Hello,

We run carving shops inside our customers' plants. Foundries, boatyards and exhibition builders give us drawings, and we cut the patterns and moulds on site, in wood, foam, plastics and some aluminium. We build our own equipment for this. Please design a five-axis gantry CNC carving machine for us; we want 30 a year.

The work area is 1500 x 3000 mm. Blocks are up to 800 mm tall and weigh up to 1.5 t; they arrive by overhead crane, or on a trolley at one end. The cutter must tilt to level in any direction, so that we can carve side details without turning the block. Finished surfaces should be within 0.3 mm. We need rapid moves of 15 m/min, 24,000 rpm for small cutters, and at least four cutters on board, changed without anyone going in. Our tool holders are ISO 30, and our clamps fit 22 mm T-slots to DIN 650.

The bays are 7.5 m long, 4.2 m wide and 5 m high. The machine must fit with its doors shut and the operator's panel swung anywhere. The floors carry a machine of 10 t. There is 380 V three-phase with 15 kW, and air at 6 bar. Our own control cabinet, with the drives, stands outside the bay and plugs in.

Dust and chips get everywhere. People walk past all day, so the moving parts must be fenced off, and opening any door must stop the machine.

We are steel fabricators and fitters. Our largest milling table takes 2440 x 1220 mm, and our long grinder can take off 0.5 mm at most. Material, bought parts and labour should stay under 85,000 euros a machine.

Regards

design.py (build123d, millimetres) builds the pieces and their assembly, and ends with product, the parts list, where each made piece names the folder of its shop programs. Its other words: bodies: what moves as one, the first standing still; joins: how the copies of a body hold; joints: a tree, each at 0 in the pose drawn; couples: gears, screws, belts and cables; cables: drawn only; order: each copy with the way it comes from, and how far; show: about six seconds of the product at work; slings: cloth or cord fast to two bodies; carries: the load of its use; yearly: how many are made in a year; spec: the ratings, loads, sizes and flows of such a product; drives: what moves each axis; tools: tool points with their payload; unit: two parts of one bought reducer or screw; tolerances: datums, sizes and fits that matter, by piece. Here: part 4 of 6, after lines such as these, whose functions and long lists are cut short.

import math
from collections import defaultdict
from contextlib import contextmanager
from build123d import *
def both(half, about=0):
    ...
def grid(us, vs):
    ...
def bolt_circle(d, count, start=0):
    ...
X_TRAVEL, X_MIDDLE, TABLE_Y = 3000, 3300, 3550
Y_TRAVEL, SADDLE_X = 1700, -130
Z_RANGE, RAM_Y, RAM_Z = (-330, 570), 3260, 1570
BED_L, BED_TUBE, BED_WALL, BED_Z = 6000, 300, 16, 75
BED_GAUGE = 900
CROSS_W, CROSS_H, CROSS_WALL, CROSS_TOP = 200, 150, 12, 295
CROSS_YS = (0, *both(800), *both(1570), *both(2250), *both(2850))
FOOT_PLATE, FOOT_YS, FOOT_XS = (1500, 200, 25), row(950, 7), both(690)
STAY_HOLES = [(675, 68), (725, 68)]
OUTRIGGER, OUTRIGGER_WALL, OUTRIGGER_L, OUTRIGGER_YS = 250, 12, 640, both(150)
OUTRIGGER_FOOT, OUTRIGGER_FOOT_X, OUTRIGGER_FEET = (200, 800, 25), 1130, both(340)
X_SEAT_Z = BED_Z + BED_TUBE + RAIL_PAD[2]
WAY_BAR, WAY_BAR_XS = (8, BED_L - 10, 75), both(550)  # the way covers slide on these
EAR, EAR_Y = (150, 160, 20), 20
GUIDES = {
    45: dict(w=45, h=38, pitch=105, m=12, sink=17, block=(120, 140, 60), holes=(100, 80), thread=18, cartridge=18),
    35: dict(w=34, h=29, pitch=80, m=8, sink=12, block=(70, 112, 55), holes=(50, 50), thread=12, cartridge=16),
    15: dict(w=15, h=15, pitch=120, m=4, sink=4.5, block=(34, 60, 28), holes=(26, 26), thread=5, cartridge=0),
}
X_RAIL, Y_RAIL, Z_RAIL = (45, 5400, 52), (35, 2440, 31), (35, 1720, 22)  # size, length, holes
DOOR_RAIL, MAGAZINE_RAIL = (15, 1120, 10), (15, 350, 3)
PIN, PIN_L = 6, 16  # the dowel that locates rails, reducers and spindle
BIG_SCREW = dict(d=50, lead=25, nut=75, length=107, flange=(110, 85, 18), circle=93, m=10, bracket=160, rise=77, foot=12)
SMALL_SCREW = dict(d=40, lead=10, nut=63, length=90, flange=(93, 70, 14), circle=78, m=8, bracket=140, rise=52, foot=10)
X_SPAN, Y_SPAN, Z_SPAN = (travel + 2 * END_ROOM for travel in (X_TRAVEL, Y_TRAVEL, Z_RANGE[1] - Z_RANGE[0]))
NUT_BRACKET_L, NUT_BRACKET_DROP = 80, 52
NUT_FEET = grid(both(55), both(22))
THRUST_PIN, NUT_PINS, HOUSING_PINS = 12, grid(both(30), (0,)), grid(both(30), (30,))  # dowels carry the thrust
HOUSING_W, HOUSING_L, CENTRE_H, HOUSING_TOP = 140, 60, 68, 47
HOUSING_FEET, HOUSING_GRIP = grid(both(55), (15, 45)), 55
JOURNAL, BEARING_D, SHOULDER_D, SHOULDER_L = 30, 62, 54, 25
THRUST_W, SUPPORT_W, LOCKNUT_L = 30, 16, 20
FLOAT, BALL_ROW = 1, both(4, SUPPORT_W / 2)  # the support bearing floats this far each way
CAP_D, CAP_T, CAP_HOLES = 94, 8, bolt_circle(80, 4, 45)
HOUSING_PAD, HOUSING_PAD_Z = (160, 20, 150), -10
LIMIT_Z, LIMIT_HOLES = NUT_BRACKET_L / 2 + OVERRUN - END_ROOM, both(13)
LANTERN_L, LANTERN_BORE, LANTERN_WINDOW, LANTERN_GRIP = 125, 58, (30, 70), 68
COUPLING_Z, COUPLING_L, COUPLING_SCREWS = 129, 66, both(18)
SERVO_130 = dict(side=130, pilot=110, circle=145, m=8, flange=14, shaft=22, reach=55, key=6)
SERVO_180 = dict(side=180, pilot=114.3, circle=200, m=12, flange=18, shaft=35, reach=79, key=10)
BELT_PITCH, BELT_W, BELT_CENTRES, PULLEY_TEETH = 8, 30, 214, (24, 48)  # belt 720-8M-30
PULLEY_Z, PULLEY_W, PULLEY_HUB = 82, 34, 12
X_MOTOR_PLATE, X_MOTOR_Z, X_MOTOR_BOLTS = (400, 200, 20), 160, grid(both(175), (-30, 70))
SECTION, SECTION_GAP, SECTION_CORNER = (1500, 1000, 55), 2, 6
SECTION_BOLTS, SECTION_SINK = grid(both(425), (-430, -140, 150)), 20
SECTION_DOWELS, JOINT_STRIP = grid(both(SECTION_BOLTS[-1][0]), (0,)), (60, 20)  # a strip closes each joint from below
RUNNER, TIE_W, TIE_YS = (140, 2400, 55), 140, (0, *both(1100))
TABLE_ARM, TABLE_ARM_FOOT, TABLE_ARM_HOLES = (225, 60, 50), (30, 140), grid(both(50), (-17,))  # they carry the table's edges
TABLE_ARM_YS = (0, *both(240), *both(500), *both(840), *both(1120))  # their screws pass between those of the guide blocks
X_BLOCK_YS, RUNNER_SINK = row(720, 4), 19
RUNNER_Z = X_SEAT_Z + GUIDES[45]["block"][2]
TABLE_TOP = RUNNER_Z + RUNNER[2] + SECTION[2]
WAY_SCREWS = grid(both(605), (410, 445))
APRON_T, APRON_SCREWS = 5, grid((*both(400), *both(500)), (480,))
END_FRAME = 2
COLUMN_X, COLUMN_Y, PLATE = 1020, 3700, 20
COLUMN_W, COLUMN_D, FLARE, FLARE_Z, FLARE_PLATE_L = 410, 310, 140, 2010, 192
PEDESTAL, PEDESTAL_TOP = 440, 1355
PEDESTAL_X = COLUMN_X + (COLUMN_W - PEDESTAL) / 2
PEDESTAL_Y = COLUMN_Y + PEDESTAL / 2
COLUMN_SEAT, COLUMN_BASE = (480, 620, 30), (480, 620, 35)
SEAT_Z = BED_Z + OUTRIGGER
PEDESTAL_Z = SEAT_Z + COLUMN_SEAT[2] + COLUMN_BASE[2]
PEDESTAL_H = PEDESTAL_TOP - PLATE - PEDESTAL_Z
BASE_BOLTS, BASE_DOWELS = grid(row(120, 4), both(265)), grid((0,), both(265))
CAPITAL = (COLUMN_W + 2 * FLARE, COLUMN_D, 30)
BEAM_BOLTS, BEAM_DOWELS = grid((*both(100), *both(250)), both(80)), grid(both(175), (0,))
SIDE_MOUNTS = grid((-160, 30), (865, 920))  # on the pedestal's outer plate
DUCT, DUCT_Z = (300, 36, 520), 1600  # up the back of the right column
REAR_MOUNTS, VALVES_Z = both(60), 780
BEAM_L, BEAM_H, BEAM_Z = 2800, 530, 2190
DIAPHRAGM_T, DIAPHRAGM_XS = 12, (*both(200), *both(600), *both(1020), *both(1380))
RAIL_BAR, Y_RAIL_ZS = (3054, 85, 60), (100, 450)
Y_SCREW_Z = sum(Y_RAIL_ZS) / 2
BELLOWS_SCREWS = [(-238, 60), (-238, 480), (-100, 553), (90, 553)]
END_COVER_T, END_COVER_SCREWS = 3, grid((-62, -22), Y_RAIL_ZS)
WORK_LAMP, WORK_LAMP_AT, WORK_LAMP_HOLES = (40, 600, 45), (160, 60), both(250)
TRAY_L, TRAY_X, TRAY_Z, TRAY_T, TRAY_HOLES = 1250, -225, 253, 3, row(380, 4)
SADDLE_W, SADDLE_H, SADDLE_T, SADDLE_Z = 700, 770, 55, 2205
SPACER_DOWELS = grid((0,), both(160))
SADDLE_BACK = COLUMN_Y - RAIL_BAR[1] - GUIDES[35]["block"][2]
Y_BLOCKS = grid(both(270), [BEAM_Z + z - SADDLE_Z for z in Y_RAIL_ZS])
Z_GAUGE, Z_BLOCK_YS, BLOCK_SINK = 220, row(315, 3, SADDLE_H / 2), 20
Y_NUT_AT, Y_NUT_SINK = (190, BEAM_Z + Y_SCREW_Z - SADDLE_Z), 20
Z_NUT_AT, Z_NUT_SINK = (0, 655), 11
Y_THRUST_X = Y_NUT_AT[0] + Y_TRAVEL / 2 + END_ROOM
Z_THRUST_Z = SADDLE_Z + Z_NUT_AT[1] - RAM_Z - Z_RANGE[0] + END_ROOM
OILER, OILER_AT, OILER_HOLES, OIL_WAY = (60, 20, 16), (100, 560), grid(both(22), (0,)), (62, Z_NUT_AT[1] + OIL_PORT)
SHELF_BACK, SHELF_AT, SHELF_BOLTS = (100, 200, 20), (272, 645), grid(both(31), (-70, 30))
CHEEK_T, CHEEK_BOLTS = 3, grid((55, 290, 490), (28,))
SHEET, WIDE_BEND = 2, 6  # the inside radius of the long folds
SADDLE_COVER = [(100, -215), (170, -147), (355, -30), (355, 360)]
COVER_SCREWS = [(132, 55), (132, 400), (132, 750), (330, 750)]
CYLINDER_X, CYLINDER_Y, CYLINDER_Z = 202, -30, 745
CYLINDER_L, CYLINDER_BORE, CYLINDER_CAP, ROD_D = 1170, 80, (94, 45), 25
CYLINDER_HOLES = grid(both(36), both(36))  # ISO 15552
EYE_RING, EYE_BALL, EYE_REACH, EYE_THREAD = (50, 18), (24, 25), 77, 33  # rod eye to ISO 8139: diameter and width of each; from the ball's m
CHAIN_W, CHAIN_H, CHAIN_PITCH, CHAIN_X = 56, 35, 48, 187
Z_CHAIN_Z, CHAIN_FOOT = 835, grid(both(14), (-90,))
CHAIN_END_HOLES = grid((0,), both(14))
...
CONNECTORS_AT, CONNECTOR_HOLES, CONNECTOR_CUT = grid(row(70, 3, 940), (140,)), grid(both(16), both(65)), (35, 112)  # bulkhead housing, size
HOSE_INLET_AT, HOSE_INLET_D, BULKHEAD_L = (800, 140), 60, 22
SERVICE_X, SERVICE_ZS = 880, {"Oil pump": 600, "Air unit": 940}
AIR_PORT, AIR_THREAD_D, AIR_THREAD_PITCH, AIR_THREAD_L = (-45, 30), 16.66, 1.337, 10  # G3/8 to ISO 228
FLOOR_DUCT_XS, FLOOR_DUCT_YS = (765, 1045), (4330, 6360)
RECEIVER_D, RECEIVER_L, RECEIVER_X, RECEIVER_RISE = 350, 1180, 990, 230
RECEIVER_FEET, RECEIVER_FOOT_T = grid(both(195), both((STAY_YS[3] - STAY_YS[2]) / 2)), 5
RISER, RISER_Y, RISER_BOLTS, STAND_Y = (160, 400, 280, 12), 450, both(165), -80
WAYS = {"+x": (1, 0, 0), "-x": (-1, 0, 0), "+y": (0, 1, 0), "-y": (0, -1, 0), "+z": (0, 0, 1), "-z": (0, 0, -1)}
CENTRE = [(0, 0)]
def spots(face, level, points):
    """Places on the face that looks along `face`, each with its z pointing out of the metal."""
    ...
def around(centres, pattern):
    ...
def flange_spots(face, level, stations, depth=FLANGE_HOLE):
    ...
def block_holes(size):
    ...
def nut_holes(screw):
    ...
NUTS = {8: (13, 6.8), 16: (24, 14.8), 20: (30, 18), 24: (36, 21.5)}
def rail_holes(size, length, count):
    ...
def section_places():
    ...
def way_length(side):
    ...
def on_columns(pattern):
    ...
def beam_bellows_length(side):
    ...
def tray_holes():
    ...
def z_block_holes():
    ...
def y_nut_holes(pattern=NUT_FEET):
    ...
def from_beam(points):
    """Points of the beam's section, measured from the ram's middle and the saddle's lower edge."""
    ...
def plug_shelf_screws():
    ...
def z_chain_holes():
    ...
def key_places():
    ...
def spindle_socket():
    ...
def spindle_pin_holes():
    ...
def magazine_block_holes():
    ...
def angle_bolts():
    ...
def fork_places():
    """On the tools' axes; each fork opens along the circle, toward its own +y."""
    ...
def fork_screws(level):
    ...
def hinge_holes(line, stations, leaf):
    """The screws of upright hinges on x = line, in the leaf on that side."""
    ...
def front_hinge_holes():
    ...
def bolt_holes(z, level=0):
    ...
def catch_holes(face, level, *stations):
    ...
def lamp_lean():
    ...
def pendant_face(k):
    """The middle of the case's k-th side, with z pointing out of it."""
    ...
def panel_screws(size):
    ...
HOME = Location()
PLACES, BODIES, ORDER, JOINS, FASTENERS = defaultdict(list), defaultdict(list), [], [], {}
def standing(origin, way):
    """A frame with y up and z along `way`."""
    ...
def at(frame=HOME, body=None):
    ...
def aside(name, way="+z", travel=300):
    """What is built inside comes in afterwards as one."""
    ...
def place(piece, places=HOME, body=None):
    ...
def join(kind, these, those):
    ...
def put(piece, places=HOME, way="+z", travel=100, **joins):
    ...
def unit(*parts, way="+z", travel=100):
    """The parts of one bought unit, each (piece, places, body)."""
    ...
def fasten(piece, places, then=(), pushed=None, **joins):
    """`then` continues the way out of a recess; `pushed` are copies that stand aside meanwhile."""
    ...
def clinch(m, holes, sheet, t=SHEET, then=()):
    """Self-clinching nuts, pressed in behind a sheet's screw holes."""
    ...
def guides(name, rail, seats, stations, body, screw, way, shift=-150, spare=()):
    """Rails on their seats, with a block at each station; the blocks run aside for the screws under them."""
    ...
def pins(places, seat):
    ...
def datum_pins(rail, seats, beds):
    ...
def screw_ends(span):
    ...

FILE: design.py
def feed_drive(axis, screw, span, nut_z, bracket, carriage):
    turning = f"{axis} screw"
    put("Limit switch", [end * Pos(0, -CENTRE_H, LIMIT_Z) for end in screw_ends(span)], "+y")
    fasten("Screw M4x16", [end * p for end in screw_ends(span) for p in spots("+y", 8 - CENTRE_H, grid(LIMIT_HOLES, (LIMIT_Z,)))])
    with aside(f"{axis} feed", "+y"):
        flange = nut_z + NUT_BRACKET_L / 2
        shaft, _ = unit((f"{axis} ball screw", HOME, turning), (f"{axis} ball nut", Pos(0, 0, flange), carriage))
        with at(body=carriage):
            block = put(bracket, Pos(0, 0, nut_z), "-z", span + nut_z + 100)
            fasten("Dowel 12x28", spots("+y", screw["rise"] - 14, around([(0, nut_z)], NUT_PINS)), press=block)
            fasten({8: "Screw M8x30", 10: "Screw M10x35"}[screw["m"]], spots("+z", flange + screw["flange"][2], nut_holes(screw)))
        for kind, end in zip(("Thrust", "Support"), screw_ends(span)):
            with at(end):
                with aside(f"{axis} {kind.lower()} housing", "+z", 180):
                    housing = put("Bearing housing")
                    put("Buffer", HOME, "-z", press=housing)
                    seat = Pos(0, 0, SHOULDER_L + FLOAT * (kind == "Support"))
                    _, inner = unit((f"{kind} bearing outer", seat), (f"{kind} bearing inner", seat, turning))
                join("press", inner, shaft)
                if kind == "Thrust":
                    fasten("Dowel 12x28", spots("-y", 14 - CENTRE_H, HOUSING_PINS), press=housing)
                    with at(body=turning):
                        put("Locknut", Pos(0, 0, SHOULDER_L + THRUST_W))
                if kind == "Support" or axis == "X":
                    put(f"{kind} cap", Pos(0, 0, HOUSING_L))
                    fasten("Screw M6x20", spots("+z", HOUSING_L + CAP_T, CAP_HOLES))
        if axis != "X":
            face = HOUSING_L + LANTERN_L
            put("Motor lantern", Pos(0, 0, HOUSING_L))
            fasten("Screw M6x80", spots("+z", HOUSING_L + LANTERN_GRIP, CAP_HOLES))
            with at(body=turning):
                put("Coupling", Pos(0, 0, COUPLING_Z))
            unit((f"{axis} servo", Pos(0, 0, face)), (f"{axis} servo shaft", Pos(0, 0, face), turning))
            fasten("Screw M8x30", spots("+z", face + SERVO_130["flange"], bolt_circle(SERVO_130["circle"], 4, 45)))
            with at(body=turning):
                fasten("Set screw M6x12", spots("+y", 26, [(0, COUPLING_Z + z) for z in COUPLING_SCREWS]))
    fasten("Screw M10x70", [end * p for end in screw_ends(span) for p in spots("+y", HOUSING_GRIP - CENTRE_H, HOUSING_FEET)])


def housing_pads(span):
    return [end * Pos(0, -CENTRE_H, 0) for end in screw_ends(span)]


def bellows_screws(axis, length, pattern):
    return spots("+" + axis, END_FRAME, pattern) + spots("-" + axis, length - END_FRAME, pattern)


ALONG_BED = Plane((0, 0, 0), x_dir=(-1, 0, 0), z_dir=(0, 1, 0)).location
ALONG_BEAM = Plane((0, 0, 0), x_dir=(0, 0, 1), z_dir=(1, 0, 0)).location
ABOUT = [HOME, Rot(0, 0, 180)]
BEAM = Pos(0, COLUMN_Y, BEAM_Z)
RAM = Pos(SADDLE_X, RAM_Y, RAM_Z)
SADDLE = standing((SADDLE_X, SADDLE_BACK, SADDLE_Z), "-y")
SADDLE_FRONT = Pos(SADDLE_X, RAM_Y, SADDLE_Z)
X_DRIVE = Pos(0, X_MIDDLE + X_SPAN / 2, CROSS_TOP + HOUSING_PAD[1] + CENTRE_H) * ALONG_BED
X_MOTOR = X_DRIVE * Pos(0, -BELT_CENTRES, 0)
Y_DRIVE = BEAM * Pos(Y_THRUST_X, -HOUSING_PAD[1] - CENTRE_H, Y_SCREW_Z) * ALONG_BEAM
Z_DRIVE = RAM * Pos(0, RAM_SEAT_Y + CENTRE_H, Z_THRUST_Z)
WRIST = RAM * Pos(0, 0, -A_DROP)
C_DRIVE, A_DRIVE = RAM * Pos(0, 0, -DRIVE_SEAT), WRIST * standing((0, A_FACE, 0), "+y")
SPINDLE = WRIST * Pos(0, SPINDLE_Y, 0) * Rot(0, 90, 0)
MAGAZINE = Pos(*MAGAZINE_AT)
DISC = MAGAZINE * standing((0, *DISC_AT), "+x")

TERMINALS = standing((COLUMN_X + COLUMN_W / 2, PEDESTAL_Y, PEDESTAL_Z), "+x")
TERMINAL_BOX = TERMINALS * Pos(0, 0, TERMINAL_T)
VALVES = standing((PEDESTAL_X, COLUMN_Y + PEDESTAL, PEDESTAL_Z + VALVES_Z), "+y")
RECEIVER = Pos(RECEIVER_X, sum(STAY_YS[2:]) / 2 + STAY_HOLES[0][1], BED_Z + STAY[1])
FRONT, REAR = standing((0, 0, 0), "+y"), standing((0, GUARD_L, 0), "-y")
SIDES = {1: standing((-GUARD_W / 2, 0, 0), "+x"), -1: standing((GUARD_W / 2, 0, 0), "-x")}
HANDS, INWARD = {1: "Left", -1: "Right"}, [(0, 0, 150)]
SWING = Pos(*SWIVEL_AT) * Rot(0, 0, PENDANT_ARM_ANGLE)
CASE = SWING * Pos(PENDANT_ARM_L, 0, PENDANT_Z - SWIVEL_AT[2]) * Rot(0, 0, -PENDANT_ARM_ANGLE)


def build_bed():
    sole = BED_Z - FOOT_PLATE[2]
    feet = grid(FOOT_XS, FOOT_YS) + around(grid(both(OUTRIGGER_FOOT_X), (PEDESTAL_Y - X_MIDDLE,)), grid((0,), OUTRIGGER_FEET))
    # MAG fillet welds. Bed, beam and ram are welded, stress relieved and straightened before they get their seats. The seats are clamped to a
    # levelled jig, packed to the frame wherever it bows, stitch welded in turn, relieved again in the jig, and ground instead of milled
    with aside("bed"):
        with at(Pos(0, X_MIDDLE, 0)):
            left = put("Bed tube", Pos(-BED_GAUGE / 2, 0, BED_Z + BED_TUBE / 2))
            rungs = put("Cross tube", [Pos(0, y, CROSS_TOP - CROSS_H / 2) for y in CROSS_YS], "+x", weld=left)
            right = put("Bed tube", Pos(BED_GAUGE / 2, 0, BED_Z + BED_TUBE / 2), "+x", weld=rungs)
        with at(X_DRIVE):
            for pad, rung in zip(housing_pads(X_SPAN), (rungs[4], rungs[3])):
                put("Housing pad", pad, "+y", weld=[rung])
        with at(X_MOTOR * Pos(0, 0, X_MOTOR_Z - X_MOTOR_PLATE[2] - EAR[2] / 2)):
            put("Motor ear", HOME, "-x", weld=left)
            put("Motor ear", Rot(0, 180, 0), "+x", weld=right)
        with at(Pos(0, X_MIDDLE, 0)):
            put("Foot plate", [Pos(0, y, sole) for y in FOOT_YS], "-z", weld=left + right)
            for turn in ABOUT:
                with at(turn):
                    put("Bed end plate", Pos(0, BED_L / 2, 0), "+y", weld=left + right)
            for side, tube in ((-1, left), (1, right)):
                put("Rail pad", Pos(side * BED_GAUGE / 2, 0, BED_Z + BED_TUBE), weld=tube)
                put("Way bar", Pos(WAY_BAR_XS[side > 0], 0, BED_Z + BED_TUBE), weld=tube)
                with at(Pos(0, PEDESTAL_Y - X_MIDDLE, 0)):
                    middle = side * (BED_GAUGE + BED_TUBE + OUTRIGGER_L) / 2
                    arms = put("Outrigger", [Pos(middle, y, BED_Z + OUTRIGGER / 2) for y in OUTRIGGER_YS], travel=400, weld=tube)
                    put("Outrigger foot", Pos(side * OUTRIGGER_FOOT_X, 0, sole), "-z", weld=arms)
                    put("Column seat", Pos(side * PEDESTAL_X, 0, SEAT_Z), weld=arms)
            put("Levelling foot", spots("+z", 0, feet), "-z")
            fasten("Nut M24", spots("+z", BED_Z, feet))


def build_x_axis():
    seats = [Pos(x, X_MIDDLE, X_SEAT_Z) * ALONG_BED for x in both(BED_GAUGE / 2)]
    datum_pins(X_RAIL, seats, ["Rail pad-1", "Rail pad-2"])
    guides("X", X_RAIL, seats, [TABLE_Y - X_MIDDLE + y for y in X_BLOCK_YS], "table", "Screw M12x40", "+z", -200)
    hub = PULLEY_Z + PULLEY_W + PULLEY_HUB / 2
    with at(X_DRIVE):
        feed_drive("X", BIG_SCREW, X_SPAN, TABLE_Y - X_MIDDLE - X_SPAN / 2, "Table nut bracket", "table")
        with at(body="X screw"):
            put("Screw pulley", Pos(0, 0, PULLEY_Z))
            fasten("Set screw M6x12", spots("+y", 26, [(0, hub)]))
    with at(X_MOTOR):
        with aside("X motor", [(0, 10, 0), (0, 0, 100), (0, 500, 0)]):
            put("X motor plate", Pos(0, 0, X_MOTOR_Z - X_MOTOR_PLATE[2]))
            unit(("X servo", Pos(0, 0, X_MOTOR_Z)), ("X servo shaft", Pos(0, 0, X_MOTOR_Z), "X rotor"))
            fasten("Screw M12x35", spots("+z", X_MOTOR_Z + SERVO_180["flange"], bolt_circle(SERVO_180["circle"], 4, 45)))
            with at(body="X rotor"):
                put("Motor pulley", Pos(0, 0, PULLEY_Z), "-z")
                fasten("Set screw M6x6", spots("+y", 26.5, [(0, hub)]))
        fasten("Screw M12x35", spots("+z", X_MOTOR_Z, X_MOTOR_BOLTS))
    # The closed belt slides on with the screw's pulley while the motor stands high in its slots
    ORDER.append({"put": place("Belt", X_DRIVE * Pos(0, 0, PULLEY_Z + PULLEY_W / 2)), "in_place": "wound"})


def build_table():
    top = RUNNER_Z + RUNNER[2]
    with at(Pos(0, TABLE_Y, 0), "table"):
        with aside("table frame"):
            left = put("Left table runner", Pos(-BED_GAUGE / 2, 0, RUNNER_Z))
            ties = put("Table tie", [Pos(0, y, RUNNER_Z) for y in TIE_YS], "+x", weld=left)
            strips = put("Joint strip", [Pos(0, y, top - JOINT_STRIP[1]) for y in both(SECTION[1] / 2)], "+x", weld=left)
            put("Right table runner", Pos(BED_GAUGE / 2, 0, RUNNER_Z), "+x", weld=ties + strips)
            for turn in ABOUT:
                with at(turn * Pos(0, RUNNER[1] / 2, 0)):
                    put("Apron", HOME, "+y")
                    fasten("Countersunk screw M5x12", spots("+y", APRON_T, APRON_SCREWS))
        fasten("Screw M12x50", spots("+z", top - RUNNER_SINK, around(grid(both(BED_GAUGE / 2), X_BLOCK_YS), block_holes(45)) + NUT_FEET))
    for name, side, start in (("Front", -1, X_MIDDLE - BED_L / 2), ("Rear", 1, TABLE_Y + RUNNER[1] / 2 + APRON_T)):
        with at(Pos(0, start, 0)):
            put(f"{name} way bellows", travel=200)
            ends = bellows_screws("y", way_length(side), WAY_SCREWS)[::-side]
            fasten("Button screw M5x8", ends[:len(WAY_SCREWS)])
            with at(body="table"):
                fasten("Button screw M5x8", ends[len(WAY_SCREWS):])
    with at(Pos(0, TABLE_Y, top), "table"):
        for section in section_places():
            with at(section):
                fasten("Dowel 12x50", spots("+z", -20, SECTION_DOWELS), press=put("Table section"))
        fasten("Screw M16x60", [section * p for section in section_places() for p in spots("+z", SECTION[2] - SECTION_SINK, SECTION_BOLTS)])
        for turn in ABOUT:  # each arm is pressed up against the iron while its screws are tightened
            with at(turn * Pos((BED_GAUGE + RUNNER[0]) / 2, 0, 0)):
                put("Table arm", [Pos(0, y, 0) for y in TABLE_ARM_YS], "+x")
                fasten("Screw M16x60", spots("+x", TABLE_ARM_FOOT[0], around([(y, 0) for y in TABLE_ARM_YS], TABLE_ARM_HOLES)))


def build_column(side):
    half, base_z = PEDESTAL / 2, SEAT_Z + COLUMN_SEAT[2]
    with aside(f"{HANDS[-side].lower()} column"):
        with at(Pos(side * PEDESTAL_X, PEDESTAL_Y, PEDESTAL_Z)):
            base = put("Column base", Pos(0, 0, -COLUMN_BASE[2]))
            front = put("Pedestal front", standing((0, -half, 0), "+y"), weld=base)
            flanks = put("Pedestal outer", standing((side * (half - PLATE / 2) - PLATE / 2, 0, 0), "+x"), weld=base + front)
            flanks = flanks + put("Pedestal inner", standing((-side * (half - PLATE / 2) - PLATE / 2, 0, 0), "+x"), weld=base + front)
            put("Pedestal diaphragm", Pos(0, 0, PEDESTAL_H / 2), "+y", 450, weld=front + flanks)
            rear = put("Pedestal rear", standing((0, half, 0), "-y"), "+y", weld=base + flanks)
            deck = put("Pedestal deck", Pos(0, 0, PEDESTAL_H), weld=front + flanks + rear)
        put("Guard tie", standing((side * (GUARD_W / 2 - TIE_DEPTH), POST_YS[1] + SHEET, WALL_BOLT_ZS[2]), "+y") * ABOUT[side < 0], "+y", weld=flanks[:1])
        with at(Pos(side * COLUMN_X, COLUMN_Y + COLUMN_D / 2, 0)):
            front = put("Column face", standing((0, -COLUMN_D / 2, PEDESTAL_TOP), "+y"), weld=deck)
            flanks = put("Column side", standing((-COLUMN_W / 2, 0, PEDESTAL_TOP), "+x"), weld=deck + front)
            flanks = flanks + put("Column arm side" if side > 0 else "Column side", standing((COLUMN_W / 2 - PLATE, 0, PEDESTAL_TOP), "+x"), weld=deck + front)
            put("Column diaphragm", Pos(0, 0, FLARE_Z - 40), "+y", 320, weld=front + flanks)
            lean = Plane((COLUMN_W / 2, 0, FLARE_Z), x_dir=(0, -1, 0), z_dir=(-1, 0, 1)).location
            flares = put("Flare plate", [turn * lean for turn in ABOUT], "+y", weld=front)
            rear = put("Column face", standing((0, COLUMN_D / 2, PEDESTAL_TOP), "-y"), "+y", weld=deck + flanks + flares)
            if side > 0:
                put("Cable duct", Pos(0, COLUMN_D / 2, DUCT_Z), "+y", weld=rear)
            put("Column capital", Pos(0, 0, BEAM_Z - CAPITAL[2]), weld=front + rear)
    with at(Pos(side * PEDESTAL_X, PEDESTAL_Y, 0)):
        fasten("Bolt M24x60", spots("+z", PEDESTAL_Z, BASE_BOLTS))
        fasten("Dowel 16x60", spots("+z", base_z - 25, BASE_DOWELS), press=base)


def build_beam():
    with aside("beam"):
        with at(BEAM):
            bottom = put("Beam bottom", Pos(0, COLUMN_D / 2, 0))
            front = put("Beam front", standing((0, 0, PLATE), "+y"), weld=bottom)
            webs = put("Beam diaphragm", [standing((x, COLUMN_D / 2, BEAM_H / 2), "+x") for x in DIAPHRAGM_XS], weld=bottom + front)
            rear = put("Beam rear", standing((0, COLUMN_D, PLATE), "-y"), "+y", weld=bottom + webs)
            put("Beam top", Pos(0, COLUMN_D / 2, BEAM_H - PLATE), weld=front + rear)
            put("Rail bar", [Pos(0, 0, z) for z in Y_RAIL_ZS], "-y", weld=front)
        with at(Y_DRIVE):
            put("Housing pad", housing_pads(Y_SPAN), "+y", weld=front)
    with at(BEAM * Pos(0, COLUMN_D / 2, 0)):
        fasten("Screw M20x45", spots("+z", PLATE, on_columns(BEAM_BOLTS)))
        for x, capital in zip(both(COLUMN_X), ("Column capital-1", "Column capital-2")):
            fasten("Dowel 16x40", spots("+z", -22, around([(x, 0)], BEAM_DOWELS)), press=[capital])
    with at(BEAM):
        seats = [Pos(0, -RAIL_BAR[1], z) * ALONG_BEAM for z in Y_RAIL_ZS]
        datum_pins(Y_RAIL, seats, ["Rail bar-1", "Rail bar-2"])
        guides("Y", Y_RAIL, seats, [SADDLE_X + x for x, _ in Y_BLOCKS[::2]], "saddle", "Screw M8x30", "-y")
        with at(Pos(*WORK_LAMP_AT, 0)):
            put("Work lamp", HOME, "-z")
            fasten("Screw M6x12", spots("-z", -4, grid(WORK_LAMP_HOLES, (32,))))
        with at(Pos(TRAY_X, COLUMN_D, TRAY_Z)):
            with aside("chain tray", "+y"):
                clinch(6, tray_holes(), put("Chain tray"), TRAY_T)
            fasten("Screw M6x12", spots("+y", TRAY_T, grid(TRAY_HOLES, (-25,))))
    with at(Y_DRIVE):
        feed_drive("Y", SMALL_SCREW, Y_SPAN, SADDLE_X + Y_NUT_AT[0] - Y_THRUST_X, "Saddle nut bracket", "saddle")


def build_plug_shelf():
    seats = spots("+z", 0, grid(PLUG_XS.values(), (0,)))
    with at(Pos(0, HATCH_AT[0], PLUG_SHELF_Z)), aside("plug shelf", [(5, 0, 0), (0, 0, HATCH_AT[1] - PLUG_SHELF_Z - 20), (-300, 0, 0)]):
        put("Plug shelf")
        put("Head socket", seats[:-1], "-z")
        put("Air union", seats[-1], "-z")
        fasten("Nut M16x1.5", [seat * Pos(0, 0, PLUG_SHELF[2]) for seat in seats])
    fasten("Screw M5x12", spots("-x", -RAM_TUBE / 2, plug_shelf_screws()))


def build_ram_and_saddle():
    with aside("ram and saddle", "-y"):
        with at(RAM, "ram"):
            tube = put("Ram tube")
            back = put("Ram back plate", Pos(0, RAM_SEAT_Y, 0), "+y", weld=tube)
            flange = put("Ram flange", Pos(0, 0, ADAPTER_T), "-z", weld=tube + back)
            for turn in ABOUT:
                with at(Pos(0, CYLINDER_Y, LUG_Z) * turn):
                    put("Lug pad", Pos(RAM_TUBE / 2, 0, 0), "+x", weld=tube)
            fasten("Dowel 8x24", spots("-z", ADAPTER_T + 12, ADAPTER_DOWELS), press=flange)
            put("Ram inlet grommet", spots("+x", RAM_TUBE / 2, [INLET_AT]), "+x")
            put("Ram outlet grommet", spots("+y", RAM_SEAT_Y, [(0, OUTLET_Z)]), "+y")
            build_plug_shelf()
            seats = [Pos(x, RAM_SEAT_Y, Z_RAIL_Z) for x in both(Z_GAUGE / 2)]
            datum_pins(Z_RAIL, seats, back * 2)
            guides("Z", Z_RAIL, seats, [SADDLE_Z + y - RAM_Z - Z_RAIL_Z for y in Z_BLOCK_YS], "saddle", "Screw M8x30", "+y")
        with at(Z_DRIVE, "ram"):
            feed_drive("Z", SMALL_SCREW, Z_SPAN, SADDLE_Z + Z_NUT_AT[1] - RAM_Z - Z_THRUST_Z, "Saddle nut bracket", "saddle")
        with at(SADDLE, "saddle"):
            for x in both(Z_GAUGE / 2):
                with at(Pos(x, SADDLE_H / 2, SADDLE_T)):
                    fasten("Dowel 12x28", spots("-z", 14, SPACER_DOWELS), press=put("Block spacer", HOME, "-z"))
            put("Saddle", HOME, "-z", 200)
            fasten("Screw M8x90", spots("-z", BLOCK_SINK, z_block_holes()))
            fasten("Screw M10x40", spots("-z", Z_NUT_SINK, around([Z_NUT_AT], NUT_FEET)))
            put("Oil distributor", Pos(*OILER_AT, -OILER[2]), "-z")
            fasten("Screw M5x25", spots("-z", -OILER[2], around([OILER_AT], OILER_HOLES)))
    with at(SADDLE, "saddle"):
        fasten("Screw M8x45", spots("+z", SADDLE_T - BLOCK_SINK, around(Y_BLOCKS, block_holes(35))))
        fasten("Screw M10x50", spots("+z", SADDLE_T - Y_NUT_SINK, y_nut_holes()))
    with at(RAM, "ram"):
        front, half = RAM_COVER[0][1], RAM_COVER[-1][0]
        put("Cover post", spots("-y", -RAM_TUBE / 2, RAM_POSTS), "-y")
        with aside("ram cover", "-y", 400):
            clinch(5, z_chain_holes(), put("Ram cover"), then=[(0, 200, 0)])
        with aside("ram cap", "-y", 400):
            cap = put("Ram cap", Pos(0, 0, RAM_COVER_H))
            put("Ram lid", Pos(0, 0, RAM_COVER_H + RAM_CAP_H), weld=cap)
        edge = grid((RAM_SCREW_Y,), [*RAM_COVER_SCREWS, *(RAM_COVER_H + z for z in RAM_CAP_SCREWS)])
        fasten("Button screw M5x8", spots("+x", half, edge) + spots("-x", -half, edge) + spots("-y", front, RAM_POSTS))


def build_balance(side):
    turn = ABOUT[side < 0]
    with at(RAM * Pos(0, CYLINDER_Y, LUG_Z) * turn * Pos(RAM_TUBE / 2 + LUG_PAD[0], 0, 0), "ram"):
        put("Rod lug", HOME, "+x")
        fasten("Screw M12x35", spots("+x", LUG_FOOT, grid((0,), LUG_BOLTS)))
    seat = SADDLE * Pos(side * SHELF_AT[0], SHELF_AT[1], SADDLE_T)
    foot = SADDLE_FRONT * Pos(side * CYLINDER_X, CYLINDER_Y, CYLINDER_Z)
    eye = RAM * Pos(side * CYLINDER_X, CYLINDER_Y, LUG_Z) * turn
    with at(eye, "ram"):
        put("Rod eye", HOME, "+x")  # its screw is tightened to 80 N m only, as the ball's face is small
        fasten("Screw M20x50", spots("+x", EYE_BALL[1] / 2, CENTRE))
    with at(body="saddle"):
        with aside(f"{HANDS[-side].lower()} cylinder shelf", "-y", 400):
            back = put("Shelf back", seat)
            shelf = put("Cylinder shelf", foot * Pos(0, 0, -PLATE / 2) * Rot(0, 90 - 90 * side, 0), "-y", weld=back)
            put("Shelf gusset", SADDLE_FRONT * Pos(side * SHELF_AT[0], SHELF_Y, CYLINDER_Z - PLATE), "-y", weld=back + shelf)
        fasten("Screw M12x40", [seat * p for p in spots("+z", SHELF_BACK[2], SHELF_BOLTS)])
        # The rod is turned into its eye, and the cylinder is screwed tight with the ram at the top
        with aside(f"{HANDS[-side].lower()} cylinder", "+z", 950):
            unit(("Cylinder head", foot * turn), ("Cylinder barrel", foot), ("Cylinder cap", foot * Pos(0, 0, CYLINDER_L - CYLINDER_CAP[1])),
                 ("Cylinder rod", eye, "ram"))
            with at(eye, "ram"):
                fasten("Nut M20x1.5", spots("-z", EYE_REACH + NUTS[20][1], CENTRE))
        fasten("Screw M10x35", [foot * p for p in spots("-z", -PLATE, CYLINDER_HOLES)])


def rotary_drive(axis, output):
    """Built aside, and then screwed into its bore from the output side."""
    rotor, end = f"{axis} rotor", SHIELD_OUTSIDE[-1][2]
    with aside(f"{axis} drive", "-z", 200):
        housing = put("Drive housing")
        put("Stator", glue=housing)
        seat = Pos(0, 0, DRIVE_INSIDE[3][1])
        outer, front = unit(("Rotor bearing outer", seat), ("Rotor bearing inner", seat, rotor))
        join("glue", outer, housing)
        with aside(f"{axis} rotor shaft", travel=150), at(body=rotor):
            shaft = put("Rotor shaft")
            put("Rotor", glue=shaft)
            put("Shaft key", key_places()[1], "+y")
            put("Brake hub", glue=shaft)
        put("Lip seal", Pos(0, 0, DRIVE_INSIDE[1][2] - 4), "-z", press=housing)
        with at(body=rotor):
            put("Shaft key", key_places()[0], "+y")
        with aside(f"{axis} shield", travel=80):
            shield = put("Drive shield")
            seat = Pos(0, 0, SHIELD_INSIDE[0][1])
            outer, rear = unit(("Rotor bearing outer", seat), ("Rotor bearing inner", seat, rotor), way="-z")
            join("glue", outer, shield)
            put("Brake magnet", HOME, "-z")
            fasten("Screw M4x20", spots("+z", end, BRAKE_HOLES))
        join("press", front + rear, shaft)
        fasten("Screw M4x20", spots("+z", end, SHIELD_HOLES))
        disc, _ = unit(("Encoder ring", HOME, rotor), ("Encoder reader", Pos(0, 0, end)))
        join("glue", disc, shaft)
        fasten("Screw M3x12", spots("+z", end + 6, READER_HOLES))
        with aside(f"{axis} reducer", "-z", 100):
            _, flange, cam = unit(("Reducer ring", HOME), ("Reducer output", HOME, output), ("Wave generator", HOME, rotor), way="-z")
            with at(body=output):
                put("Diamond pin", spots("-z", PIN_L / 2, OUTPUT_PIN), "-z", PIN_L, press=flange)
        join("glue", cam, shaft)
        fasten("Screw M5x30", spots("-z", 15.5, RING_HOLES))
        with at(body=output):
            tube = put("Guard tube", HOME, "+z", 150, glue=flange)
            put("Cable bush", Pos(0, 0, GUARD_TUBE[2]), press=tube)
    fasten("Screw M6x30", spots("-z", DRIVE_OUTSIDE[0][1], DRIVE_HOLES))


def preset_tool(way):
    holder, _ = unit(("Tool holder", HOME), ("Cutter", Pos(0, 0, HOLDER_L)), way=way)
    return holder


def build_head():
    drum = RAM * Pos(0, 0, -DRUM_DROP)
    with aside("head", "-z", 200):
        with at(RAM, "ram"):
            put("Head adapter")
        with at(C_DRIVE, "ram"):
            rotary_drive("C", "head")
        with at(drum, "head"):
            put("Cable bush", Rot(180, 0, 0), "-z", press=put("Head drum", HOME, "-z"))
            fasten("Screw M6x40", spots("-z", DRUM_SINK, OUTPUT_HOLES))
        with aside("arm", "-z"), at(body="head"):
            arm = put("Head arm", WRIST)
            fasten("Dowel 8x24", [WRIST * p for p in spots("+z", ARM_H - 12, ARM_DOWELS)], press=arm)
            with at(A_DRIVE):
                rotary_drive("A", "carrier")
        with at(drum, "head"):
            fasten("Screw M10x80", spots("+z", DRUM_FLOOR, ARM_BOLTS))
    with at(RAM, "ram"):
        fasten("Screw M12x30", spots("-z", ADAPTER_SINK, ADAPTER_BOLTS), then=[(0, 0, -450), (0, -800, 0)])
        for name in ("A", "spindle", "C"):
            put("Head plug", spots("-z", PLUG_SHELF_Z - SOCKET_COLLAR, [(PLUG_XS[name], HATCH_AT[0])]), [(0, 0, -30), (-300, 0, 0)])
        with at(standing((-RAM_TUBE / 2, *HATCH_AT), "-x")):
            put("Ram hatch")
            fasten("Button screw M5x8", spots("+z", SHEET, HATCH_SCREWS))
    with at(WRIST * Pos(0, SPINDLE_Y + SPINDLE_SIDE / 2, 0), "carrier"):
        put("Spindle carrier", HOME, "-y")
        fasten("Screw M6x20", spots("-y", 6.5, OUTPUT_HOLES))
    with at(SPINDLE, "carrier"):
        with aside("spindle motor", "-y"):  # its lead is drawn out of the A shaft and plugged on first
            foot, *_, claw = unit(("Spindle body", HOME), ("Spindle front", HOME), ("Spindle fan cover", HOME),
                                  ("Spindle shaft", HOME, "spindle"), ("Drawbar claw", HOME, "spindle"))
            pins([hole * Pos(0, 0, -PIN_L / 2) for hole in spindle_pin_holes()], foot)
            put("Head plug", spindle_socket(), "+y")
        fasten("Screw M8x25", spots("-y", SPINDLE_SIDE / 2 - 12, [p[::-1] for p in SPINDLE_FEET]))
        with at(Pos(0, 0, SPINDLE_NOSE), "spindle"):
            join("clamp", claw, preset_tool("+z"))
    with at(WRIST * standing((0, ARM_YS[1], 0), "+y"), "head"):
        put("Arm cover")
        fasten("Screw M4x12", spots("+z", 3, ARM_COVER_SCREWS), then=[(0, 0, 60), (-400, 0, 0)])


Y_CHAIN_AT = BEAM * Plane((Y_CHAIN_X, COLUMN_D + Y_CHAIN_Y, TRAY_Z + 3 + CHAIN_H / 2), x_dir=(0, 1, 0), z_dir=(-1, 0, 0)).location
Z_CHAIN_AT = SADDLE_FRONT * Pos(CHAIN_X, SADDLE_BACK - RAM_Y - CHAIN_H / 2, Z_CHAIN_Z)


def build_covers():
    with at(SADDLE_FRONT, "saddle"):
        with aside("bellows yoke", "+z", 900):
            roof = put("Saddle roof")
            clinch(6, spots("+z", ROOF_Z, grid((CHAIN_X,), CHAIN_ARM_BOLTS)), roof, CHEEK_T)
            for side, out in ((-1, "-x"), (1, "+x")):
                with aside(f"{HANDS[-side].lower()} cheek", out):
                    cheek = put("Saddle cheek", Pos(side * (SADDLE_W + CHEEK_T) / 2, 0, 0), weld=roof)
                    clinch(5, spots(out, side * (SADDLE_W / 2 + CHEEK_T), COVER_SCREWS + from_beam(BELLOWS_SCREWS)), cheek, CHEEK_T)
        put("Chain arm", Pos(CHAIN_X, CHAIN_ARM_Y, ROOF_Z))
        fasten("Screw M6x16", spots("+z", ROOF_Z + CHAIN_ARM[2], grid((CHAIN_X,), CHAIN_ARM_BOLTS)))
    with at(SADDLE, "saddle"):
        fasten("Screw M6x12", spots("+x", SADDLE_W / 2 + CHEEK_T, CHEEK_BOLTS) + spots("-x", -SADDLE_W / 2 - CHEEK_T, CHEEK_BOLTS))
    y_end = SADDLE_FRONT * Pos(CHAIN_X, CHAIN_ARM_Y, ROOF_Z) * Rot(0, 180, 0)
    z_end = RAM * standing((RAM_COVER[-1][0], *Z_CHAIN_END), "+x") * Rot(0, 0, 90)
    for axis, chain, fixed, end, moving, way in (("Y", Y_CHAIN_AT, "frame", y_end, "saddle", "+x"), ("Z", Z_CHAIN_AT, "saddle", z_end, "ram", "+z")):
        unit((f"{axis} cable chain", chain, fixed), (f"{axis} chain end", end, moving), way=way, travel=1000)
        with at(chain, fixed):
            fasten("Screw M6x12", spots("-y", CHAIN_H / 2, CHAIN_FOOT) if axis == "Y" else spots("+y", CHAIN_H / 2 + 3, CHAIN_FOOT))
        with at(end, moving):
            fasten("Countersunk screw M5x12", spots("+z", 6, CHAIN_END_HOLES))
    with at(BEAM):
        for side, out in ((-1, "-x"), (1, "+x")):
            edge = side * RAIL_BAR[0] / 2
            with aside(f"{HANDS[-side].lower()} end cover", out):
                cover = put("Beam end cover", Pos(edge + side * END_COVER_T / 2, 0, 0))
                clinch(5, spots("+x" if side < 0 else "-x", edge, BELLOWS_SCREWS), cover, END_COVER_T)
            fasten("Button screw M5x12", spots(out, edge + side * END_COVER_T, END_COVER_SCREWS))
            with at(Pos(min(edge, edge - side * beam_bellows_length(side)), 0, 0)):
                # It is pushed onto the rail bar folded, from the front, and then drawn open
                ORDER.append({"put": place(f"{HANDS[-side]} beam bellows"), "in_place": "opened"})
                ends = bellows_screws("x", beam_bellows_length(side), BELLOWS_SCREWS)[::-side]
                fasten("Button screw M5x8", ends[:len(BELLOWS_SCREWS)])
                with at(body="saddle"):
                    fasten("Button screw M5x8", ends[len(BELLOWS_SCREWS):])
    with at(SADDLE_FRONT, "saddle"):
        half = SADDLE_COVER[-1][0]
        put("Saddle cover", HOME, "-y", 700)
        fasten("Button screw M5x8", spots("+x", half, COVER_SCREWS) + spots("-x", -half, COVER_SCREWS))


def build_magazine():
    under = ANGLE_AT[2] - ANGLE[2]
    with at(MAGAZINE * Pos(*ANGLE_AT)):
        put("Magazine bracket", HOME, "-x")
        fasten("Screw M12x30", spots("-x", -ANGLE[2], angle_bolts()))
    with aside("magazine"), at(body="magazine"):
        with at(MAGAZINE):
            put("Magazine carriage")
            put("Carriage grommet", Pos(*CARRIAGE_INLET, CARRIAGE_T))
            seats = [Plane((0, y, 0), x_dir=(0, -1, 0), z_dir=(1, 0, 0)).location for y in MAGAZINE_RAIL_YS]
            guides("Magazine", MAGAZINE_RAIL, seats, MAGAZINE_BLOCK_XS, "frame", "Screw M4x20", "-z")
            unit(("Pusher barrel", Pos(0, PUSHER_Y, 0)), ("Pusher slider", Pos(PUSHER_X, PUSHER_Y, 0), "frame"), way="-z")
            fasten("Screw M4x20", spots("-z", -12, grid(PUSHER_HOLES, (PUSHER_Y,))))
            put("Indexer bracket", Pos(INDEXER_X, *DISC_AT))
            fasten("Screw M6x16", spots("+z", CARRIAGE_T + INDEXER_T, INDEXER_FEET))
        with at(DISC):
            unit(("Indexer", Pos(0, 0, INDEXER_X)), ("Indexer shaft", Pos(0, 0, INDEXER_X), "tool disc"), way="-z")
            fasten("Screw M5x12", spots("+z", INDEXER_X + INDEXER_T, INDEXER_HOLES))
            with at(Pos(0, 0, DISC_X), "tool disc"):
                put("Disc hub")
                fasten("Set screw M6x16", spots("+y", 22, [(0, HUB_SCREW)]))
                put("Tool disc")
                fasten("Screw M5x16", spots("+z", DISC_T, HUB_HOLES))
                forks = put("Tool fork", fork_places())
                fasten("Screw M5x12", fork_screws(FORK_T / 2 - FORK_SINK))
                for fork, spot in zip(forks[1:], fork_places()[1:]):  # the first tool is in the spindle
                    with at(spot * Pos(0, 0, GROOVE_Z) * Rot(0, 180, 0)):
                        join("snap", preset_tool([(0, 26, 0), (0, 0, -200)]), [fork])
        with at(MAGAZINE):
            with aside("hood"):
                hood = put("Magazine hood")
                put("Hood end", Pos((SHEET - HOOD[0]) / 2, 0, 0), "-x", weld=hood)
                mouth = put("Hood mouth", Pos((HOOD[0] - SHEET) / 2, 0, 0), "+x", weld=hood)
                put("Hood curtain", Pos(HOOD[0] / 2 - SHEET, 0, 0), "-z", 300, glue=mouth)
            edge = grid(HOOD_SCREWS, (CARRIAGE_T / 2,))
            fasten("Button screw M5x10", spots("+y", HOOD[1] / 2, edge) + spots("-y", -HOOD[1] / 2, edge))
    with at(MAGAZINE):
        slider = grid([PUSHER_X + x for x in SLIDER_HOLES], (PUSHER_Y,))
        fasten("Screw M4x14", spots("-z", under, magazine_block_holes() + slider))


def build_services():
    with at(VALVES):
        put("Valve island")
        fasten("Screw M8x16", spots("+z", 4, grid(REAR_MOUNTS, (0,))))
    with at(TERMINALS):
        fasten("Screw M8x16", spots("+z", 0, [EARTH_STUD]))
        put("Terminal plate")
        fasten("Screw M12x25", spots("+z", TERMINAL_T, SIDE_MOUNTS))
    with at(TERMINAL_BOX):
        put("Terminal box")
        fasten("Button screw M5x10", spots("+z", BOX_WALL, BOX_LUGS))
        with at(Pos(0, 0, BOX_FLOOR)):
            put("Earth bar", Pos(*EARTH_AT))
            fasten("Screw M5x16", spots("+z", EARTH_BAR[2], around([EARTH_AT], EARTH_HOLES)))
            with at(Pos(*STRIP_AT)):
                with aside("terminals"):
                    put("Terminal rail")
                    put("Terminal strip", HOME, "+y", TOP_HAT[2])
                fasten("Screw M5x8", spots("+z", 1, STRIP_HOLES))
            with at(Pos(*BOARD_AT)):
                put("Board post", spots("+z", 0, BOARD_HOLES))
                put("Brake board", Pos(0, 0, BOARD_POST))
                fasten("Screw M3x6", spots("+z", BOARD_POST + BOARD[2], BOARD_HOLES))
        put("Terminal cover", Pos(0, 0, BOX_DEPTH))
        fasten("Button screw M5x10", spots("+z", BOX_DEPTH + SHEET, LID_SCREWS))


def service_mount(name):
    return standing((SERVICE_X, GUARD_L, SERVICE_ZS[name]), "+y")


def build_rear_services():
    with at(RECEIVER):
        put("Air receiver", travel=1400)
        fasten("Screw M8x10", spots("+z", RECEIVER_FOOT_T, RECEIVER_FEET))
    for name in SERVICE_ZS:
        with at(service_mount(name)):
            put(name)
            fasten("Screw M8x16", spots("+z", 4, grid(REAR_MOUNTS, (0,))))
            fasten("Nut M8", spots("-z", -SHEET, grid(REAR_MOUNTS, (0,))))
    with at(service_mount("Air unit")):
        put("Air inlet", spots("+x", -80, [AIR_PORT]), "-x")


def level_ribs(points):
    return [Pos(x, y, SHEET + RIB[1] / 2) for x, y in points]

def upright_ribs(xs, span, layer=0):
    return [Pos(x, sum(span) / 2, SHEET + RIB[1] * (layer + 0.5)) * Rot(0, 0, 90) for x in xs]


def to_corner(face, edge, heights):
    """Screws through a panel's end flange into the corner's bar."""
    fasten("Screw M8x12", flange_spots(face, edge + WAYS[face][0] * SHEET, heights), then=INWARD)


def flange_bolts(face, edge, stations):
    """Screws and nuts through two flanges that meet at `edge`."""
    heads = flange_spots(face, edge + sum(WAYS[face]) * SHEET, stations)
    fasten("Screw M8x16", heads, then=INWARD)
    fasten("Nut M8", [p * Pos(0, 0, -2 * SHEET) * Rot(180, 0, 0) for p in heads], then=INWARD)


def build_corner(name, x, y):
    turn = math.degrees(math.atan2(math.copysign(1, y - GUARD_L / 2), math.copysign(1, x))) - 45
    with at(Pos(x, y, 0) * Rot(0, 0, turn)), aside(f"{name} corner".lower(), travel=1500):
        shell, inward = put("Corner wall", Pos(0, 0, SKIRT_H)), [(-250, -250, 0)]
        put("Corner ring", [Pos(0, 0, SKIRT_H), Pos(0, 0, GUARD_H - CORNER_RING_T)], inward, weld=shell)
        put("Corner rib", [Pos(0, 0, z) * Rot(0, 0, 45 - CORNER_RIB_ANGLE / 2) for z in RIB_ZS], inward, weld=shell)
        edges = [Pos(CORNER_R, CORNER_BAR[1] / 2, 0) * Rot(0, 0, 180), Pos(CORNER_BAR[1] / 2, CORNER_R, 0) * Rot(0, 0, -90)]
        bars = put("Corner bar", edges, travel=1500, weld=shell)
        put("Corner ring", HOME, "-z", weld=put("Corner skirt", HOME, "-z", 300, weld=bars))


def build_side(hand):
    """A whole side of the guard is bolted up beside the machine, and then set on the bed's foot plates."""
    feet = [Pos(0, y, BED_Z) * ABOUT[hand > 0] for y in STAY_YS]
    with aside(f"{HANDS[hand].lower()} side", "-x" if hand > 0 else "+x", 700):
        for name, middle, stations, end in (("Front", FRONT_SKIRT_Y, feet[:2], CORNER_R), ("Rear", REAR_SKIRT_Y, feet[2:], GUARD_L - CORNER_R)):
            panel = put(f"{name} side skirt", SIDES[hand] * Pos(hand * middle, 0, 0))
            stays = put("Skirt stay", [foot * Pos(*STAY_AT) for foot in stations], "+x" if hand > 0 else "-x", weld=panel)
            if name == "Rear" and hand < 0:
                put("Floor duct", Pos(FLOOR_DUCT_XS[0], FLOOR_DUCT_YS[0], 0), "-z", weld=stays)
            build_corner(f"{name} {HANDS[hand]}", -hand * END_HALF, end)
        build_walls(hand)
    fasten("Screw M10x20", [foot * p for foot in feet for p in spots("+z", STAY[1], STAY_HOLES)], then=[(-hand * 300, 0, 0)])
    with at(SIDES[hand]):
        fasten("Screw M12x30", spots("-z", KNEE_REACH, around([(hand * KNEE_Y, KNEE_Z)], KNEE_FOOT_HOLES)), then=[(0, 0, -300)])
        fasten("Screw M8x12", flange_spots("-x" if hand > 0 else "+x", hand * POST_YS[1], WALL_BOLT_ZS[2:], TIE_DEPTH), then=[(0, 400, 0)])


def handle(spot):
    with at(spot):
        unit(("Handle", HOME), ("Handle cap", ABOUT), way="-z")
        fasten("Screw M8x12", spots("+z", SHEET, grid((0,), HANDLE_HOLES)))


def hinged(name, hinges):
    """Hinges go onto the door before it is hung."""
    unit(("Hinge fixed leaf", hinges, "frame"), ("Hinge moving leaf", hinges, name), way="-z")
    fasten("Countersunk screw M5x10", [h * p for h in hinges for p in spots("-z", -HINGE_T, hinge_holes(0, (0,), -1))])


@contextmanager
def door(name, hinges):
    with aside(name, "-z"), at(body=name):
        leaf = put(name.capitalize())
        clinch(5, [h * p for h in hinges for p in spots("-z", 0, hinge_holes(0, (0,), -1))], leaf)
        yield leaf
        hinged(name, hinges)
    fasten("Countersunk screw M5x10", [h * p for h in hinges for p in spots("-z", -HINGE_T, hinge_holes(0, (0,), 1))])


def catch(spot):
    with at(spot):
        put("Door catch", HOME, "+y")
        fasten("Screw M4x12", flange_spots("+y", 8, CATCH_HOLES, CATCH_Z), then=INWARD)


def actuator(spot, leaf):
    """Inside the flange of a hinged door, 1 from the catch that stands at `spot`."""
    with at(spot * Pos(0, GAP + SHEET, DOOR_FLANGE - 1 - ACTUATOR[1] / 2) * Rot(-90, 0, 0)):
        put("Switch actuator", HOME, [(0, 0, 5), (0, -100, 0)], glue=leaf)


def pull(centre, leaf):
    with at(Pos(*centre)):
        clinch(4, spots("-z", 0, grid(PULL_HOLES, (0,))), leaf)
        put("Flap pull", HOME, "-z")
        fasten("Button screw M4x6", spots("-z", -2, grid(PULL_HOLES, (0,))))


def build_magazine_panel():
    screws, start = around([GAP_PANE_AT], GAP_PANE_SCREWS), LOW_PANEL_YS[0] + 6
    with aside("magazine panel", "-z"):
        panel = put("Magazine panel")
        put("Door brace", level_ribs(grid((start + SHORT_RIB / 2,), LOW_PANEL_RIB_ZS)), weld=panel)
        put("Door rib", upright_ribs([start + SHORT_RIB + RIB[0] / 2], (LOW_PANEL_TOP - DOOR_RIB - 20, LOW_PANEL_TOP)), weld=panel)
        clinch(5, spots("-z", 0, screws), panel)
        put("Grommet", spots("-z", 0, LOW_PANEL_GROMMETS), "-z")
        put("Magazine pane", Pos(*GAP_PANE_AT, -GAP_PANE[2]), "-z")
        fasten("Button screw M5x12", spots("-z", -GAP_PANE[2], screws))


def build_walls(hand):
    name, ahead, behind = HANDS[hand], *(("-x", "+x")[::hand])
    front_end, rear_end = hand * CORNER_R, hand * (GUARD_L - CORNER_R)
    with at(SIDES[hand]):
        flange_bolts("+x", hand * POST_YS[0], SKIRT_BOLT_ZS)
        to_corner(behind, front_end, SKIRT_BOLT_ZS)
        to_corner(ahead, rear_end, SKIRT_BOLT_ZS)
        with at(Pos(hand * FRONT_SKIRT_Y, BATTEN_Z)):
            put("Skirt batten", Pos(0, 0, SHEET))
            fasten("Button screw M5x8", spots("-z", 0, grid(BATTEN_SCREWS, (0,))))
        with aside(f"{name.lower()} front wall", "-z"):  # ribs are stitch welded
            wall = put(f"{name} front wall")
            posts = put("Side post", upright_ribs([hand * y for y in FRONT_POST_YS], (HIGH_SKIRT_H, GUARD_H)), weld=wall)
            put("Door track", [Pos(hand * TRACK_Y, z, SHEET + RIB[1]) for z in TRACK_ZS], weld=posts[2:])
            put("Door guide", Pos(hand * DOOR_GUIDE_Y, 0), weld=wall)
            clinch(4, catch_holes("+y", SILL, hand * SLIDE_SWITCH_Y), wall, then=INWARD)
            if hand < 0:
                clinch(4, catch_holes(behind, -POST_YS[0], SERVICE_CATCH_Z), wall, then=INWARD)
        to_corner(behind, front_end, WALL_BOLT_ZS)
        flange_bolts("-y", HIGH_SKIRT_H, [hand * y for y in FRONT_WALL_BOLTS])
        with aside(f"{name.lower()} knee"), at(Pos(hand * KNEE_Y, 0)):
            put("Knee foot", Pos(0, KNEE_Z, KNEE_REACH), weld=put("Guard knee"))
        fasten("Button screw M8x16", flange_spots(behind, hand * JAMB_Y, KNEE_BOLT_ZS), then=INWARD)
        with aside(f"{name.lower()} rear wall", "-z"):
            wall = put(f"{name} rear wall")
            if hand < 0:
                clinch(5, spots("-z", 0, hinge_holes(-SERVICE_HINGE_Y, SERVICE_HINGE_ZS, -1)), wall)
            ribs = put("Long rib", level_ribs(grid(((hand * POST_YS[1] + rear_end) / 2,), RIB_ZS)), weld=wall)
            put("Tall post", upright_ribs([hand * y for y in REAR_POST_YS], (SKIRT_H, GUARD_H), 1), weld=ribs)
        to_corner(ahead, rear_end, WALL_BOLT_ZS)
        flange_bolts("-y", SKIRT_H, [hand * y for y in REAR_WALL_BOLTS[1:]])
        if hand > 0:
            build_magazine_panel()
            flange_bolts("-x", POST_YS[1], WALL_BOLT_ZS[:2])
            flange_bolts("+y", SKIRT_H, REAR_WALL_BOLTS[:1])
            flange_bolts("+y", SILL, FRONT_WALL_BOLTS[-1:])
        else:
            switch = Pos(-POST_YS[0], SERVICE_CATCH_Z) * Rot(0, 0, 90)
            catch(switch)
            with door("service door", [Pos(-SERVICE_HINGE_Y, z) * Rot(0, 0, 180) for z in SERVICE_HINGE_ZS]) as leaf:
                actuator(switch, leaf)
                pull(SERVICE_PULL_AT, leaf)
        catch(Pos(hand * SLIDE_SWITCH_Y, SILL))
        build_sliding_door(hand)


def build_sliding_door(hand):
    body, (start, end) = f"{HANDS[hand].lower()} sliding door", SLIDE_YS[hand]
    seats = [Plane((hand * TRACK_Y, z, SHEET + RIB[1] + TRACK[2]), x_dir=(0, hand, 0), z_dir=(hand, 0, 0)).location for z in TRACK_ZS]
    holes = rail_holes(*DOOR_RAIL)
    stops = [holes[OPEN_STOPS[hand]], holes[-1]]
    g = GUIDES[DOOR_RAIL[0]]
    guides("Door", DOOR_RAIL, seats, [y - SLIDE_OPEN[hand] - TRACK_Y for y in SLIDE_BLOCK_YS], body, "Screw M4x16", "+z", -85, stops)
    put("Door stop", [seat * p for seat in seats for p in spots("+y", g["h"], stops)])
    fasten("Screw M4x25", [seat * p for seat in seats for p in spots("+y", g["h"] + STOP_GRIP, stops)])
    with at(Pos(-hand * SLIDE_OPEN[hand], 0, SLIDE_DEPTH), body):
        x, z = hand * (end - SLIDE_WINDOW[0]), SLIDE_WINDOW[1]
        with aside(body, "+y", 900):
            leaf = put(body.capitalize())
            put("Door post", upright_ribs(both((DOOR_RIB + RIB[0]) / 2 + 1, x), SLIDE_ZS), weld=leaf)
            put("Door rib", level_ribs(grid((x,), both(SLIDE_LATTICE[1] / 2 + 36, z))), weld=leaf)
            put("Door brace", level_ribs(grid((hand * (start + 6 + SHORT_RIB / 2),), (z, z + SLIDE_LATTICE[1] / 2 + 36))), weld=leaf)
            put("Side pane", Pos(x, z, SHEET), glue=leaf)
            put("Switch actuator", Pos(hand * SLIDE_SWITCH_Y, SILL + ACTUATOR[1] / 2, -ACTUATOR[2]), "-z", glue=leaf)
            handle(Pos(hand * (end - SLIDE_HANDLE[0]), SLIDE_HANDLE[1]))
        fasten("Screw M4x6", spots("+z", SHEET, around(grid([hand * y for y in SLIDE_BLOCK_YS], TRACK_ZS), block_holes(15))))


def build_ends():
    with at(REAR):
        with aside("end skirt", "-z"):
            clinch(4, spots("-z", 0, around(CONNECTORS_AT, CONNECTOR_HOLES)), put("End skirt"))
            put("Base connector", [Pos(*p) for p in CONNECTORS_AT], "-z")
            fasten("Screw M4x8", spots("-z", -4, around(CONNECTORS_AT, CONNECTOR_HOLES)))
            put("Skirt grommet", spots("-z", 0, [HOSE_INLET_AT]), "-z")
        with aside("rear wall", "-z"):
            wall = put("Rear wall")
            put("Tall post", upright_ribs(both(660), (SKIRT_H, GUARD_H)), weld=wall)
            put("Middle rib", level_ribs([(0, RIB_ZS[0])]), weld=wall)
            for x in both(880):
                ribs = put("Short rib", level_ribs(grid((x,), RIB_ZS)), weld=wall)
                put("Tall post", upright_ribs([x], (SKIRT_H, GUARD_H), 1), weld=ribs)
            window = put("Rear window", Pos(0, 0, SHEET))
            clinch(5, spots("-z", SHEET, REAR_WINDOW_SCREWS), window)
            put("Rear pane", Pos(0, REAR_WINDOW_Z, 2 * SHEET), glue=window)
            fasten("Button screw M5x6", spots("-z", 0, REAR_WINDOW_SCREWS))
        for face, edge in (("+x", -END_HALF), ("-x", END_HALF)):
            to_corner(face, edge, SKIRT_BOLT_ZS + WALL_BOLT_ZS)
        flange_bolts("-y", SKIRT_H, END_SKIRT_BOLTS)
    with at(FRONT):
        with aside("front wall", "-z"):
            wall = put("Front wall")
            clinch(5, front_hinge_holes(), wall)
            clinch(4, bolt_holes(KEEPER_Z) + catch_holes("+y", SILL - GAP, *DOOR_CATCH_XS), wall, then=INWARD)
            put("Tall post", upright_ribs(both(DOOR_HALF + 62), (SKIRT_H, GUARD_H)), weld=wall)
            put("Middle rib", level_ribs([(0, RIB_ZS[0])]), weld=wall)
        for face, edge in (("+x", -END_HALF), ("-x", END_HALF)):
            to_corner(face, edge, WALL_BOLT_ZS)
        switches = [*(Pos(x, SILL - GAP) for x in DOOR_CATCH_XS), Pos(END_HALF, FLAP_CATCH_Z) * Rot(0, 0, 90)]
        for switch in switches:
            catch(switch)
        with door("skirt flap", [Pos(x, FLAP_HINGE_Z) * Rot(0, 0, 90) for x in FLAP_HINGE_XS]) as leaf:
            actuator(switches[-1], leaf)
            pull((0, PULL_Z), leaf)
        for hand, name in HANDS.items():
            with door(f"{name.lower()} door", [Pos(hand * DOOR_HINGE_X, z) * ABOUT[hand < 0] for z in DOOR_HINGE_ZS]) as leaf:
                put("Door pane", Pos(hand * DOOR_HALF / 2, LATTICE_Z, SHEET), glue=leaf)  # double-sided bonding tape
                handle(Pos(hand * HANDLE_X, HANDLE_Z))
                actuator(switches[hand > 0], leaf)
                if hand < 0:
                    clinch(4, bolt_holes(BOLT_Z), leaf)
        unit(("Door bolt case", Pos(-BOLT_X, BOLT_Z), "right door"), ("Door bolt", Pos(-BOLT_X, BOLT_Z), "door bolt"), way="-z")
        put("Door bolt keeper", Pos(-BOLT_X, KEEPER_Z), "-y")
        for body, z in (("right door", BOLT_Z), ("frame", KEEPER_Z)):
            with at(body=body):
                fasten("Button screw M4x6", bolt_holes(z, -2))


def build_pendant():
    with at(Pos(*SWIVEL_AT)):
        unit(("Wall swivel", HOME), ("Wall swivel head", Rot(0, 0, PENDANT_ARM_ANGLE), "pendant arm"), way="+x")
        fasten("Screw M10x30", spots("+x", 12 - SWIVEL_STANDOFF, SWIVEL_HOLES))
    with at(SWING, "pendant arm"):
        low, high = both(PENDANT_ARM[1] / 2, PENDANT_ARM_Z)
        put("Pendant arm", Pos(0, 0, PENDANT_ARM_Z), "+x")
        unit(("Pendant elbow", Pos(PENDANT_ARM_L, 0, 0)), ("Pendant flange", SWING.inverse() * CASE, "pendant"), way="+x")
        fasten("Button screw M8x16", spots("+z", high, grid(ARM_SCREW_XS, (0,))) + spots("-z", low, grid(ARM_SCREW_XS, (0,))))
        with at(Pos(LAMP_X, 0, high)):
            tiers = ("Lamp buzzer", "Green lamp", "Amber lamp", "Red lamp")
            unit(("Lamp foot", HOME), *[(name, lamp_lean() * Pos(0, 0, LAMP_BASE + k * LAMP_TIER[1])) for k, name in enumerate(tiers)])
            fasten("Screw M4x8", spots("+z", 4, grid(LAMP_HOLES, (0,))))
    with at(CASE, "pendant"):
        back = PENDANT[0][0]
        with aside("pendant case", "-z"):
            case = put("Pendant case")
            clinch(4, [pendant_face(k) * Pos(*p) for k, size in ((1, CONTROL), (2, PANEL)) for p in panel_screws(size)], case, then=[(0, 400, 0)])
            doubler = put("Pendant doubler", Pos(0, 0, -SHEET - DOUBLER[2]), "-z", weld=case)
            for side, way, name in ((-1, "-x", "Pendant side"), (1, "+x", "Pendant handwheel side")):
                cheek = put(name, Pos(side * (PENDANT_W - SHEET) / 2, 0, 0), way, weld=case + doubler)
                put("Pendant strip", standing((side * BACK_SCREWS[-1][0], back, BACK_SCREWS[1][1]), "-y"), "+y", weld=cheek)
            put("Grommet", spots("+x", PENDANT_W / 2, [HANDWHEEL_OUTLET]), "+x")
            put("Grommet", spots("-z", PENDANT[-1][1], [LEAD_OUTLET]), "-z")
            handle(pendant_face(3) * Rot(0, 180, 90))
            with at(standing((PENDANT_W / 2, *HANDWHEEL_AT), "+x")):
                unit(("Handwheel", HOME), ("Handwheel dial", Pos(0, -30, 34)))
                fasten("Screw M4x8", spots("-z", -SHEET, grid((0,), HANDWHEEL_HOLES)))
        fasten("Screw M6x20", spots("-z", -SHEET - DOUBLER[2], PENDANT_BOLTS))
        with at(pendant_face(1)):
            unit(("Control unit", HOME), ("Control screen", Pos(0, SCREEN_Y, 2)), ("Control keypad", Pos(-50, -112, 4)), ("Control menu keys", Pos(75, -76, 4)), travel=150)
            fasten("Screw M4x8", spots("+z", 4, panel_screws(CONTROL)))
        with at(pendant_face(2)):
            unit(("Machine panel", HOME), ("Stop button", Pos(*STOP_AT, 4)))
            fasten("Screw M4x8", spots("+z", 4, panel_screws(PANEL)))
        put("Pendant back", Pos(0, back, 0), "+y")
        fasten("Button screw M5x8", spots("+y", back + SHEET, BACK_SCREWS))


def build_gauge():
    with at(Pos(0, TABLE_Y + RISER_Y, TABLE_TOP), "table"):
        put("T nut", [Pos(0, y, 0) for y in RISER_BOLTS], "+y", 1300)
        riser = put("Riser", Pos(0, 0, RISER[2] / 2))
        fasten("Screw M20x40", spots("+z", RISER[3], grid((0,), RISER_BOLTS)))
        with at(Pos(0, STAND_Y, RISER[2])):
            foot, *_ = unit(("Gauge magnet", HOME), ("Gauge stand", HOME), ("Gauge arm", Pos(-38, -24, 352) * Rot(0, -48, 0)))
            join("magnet", foot, riser)
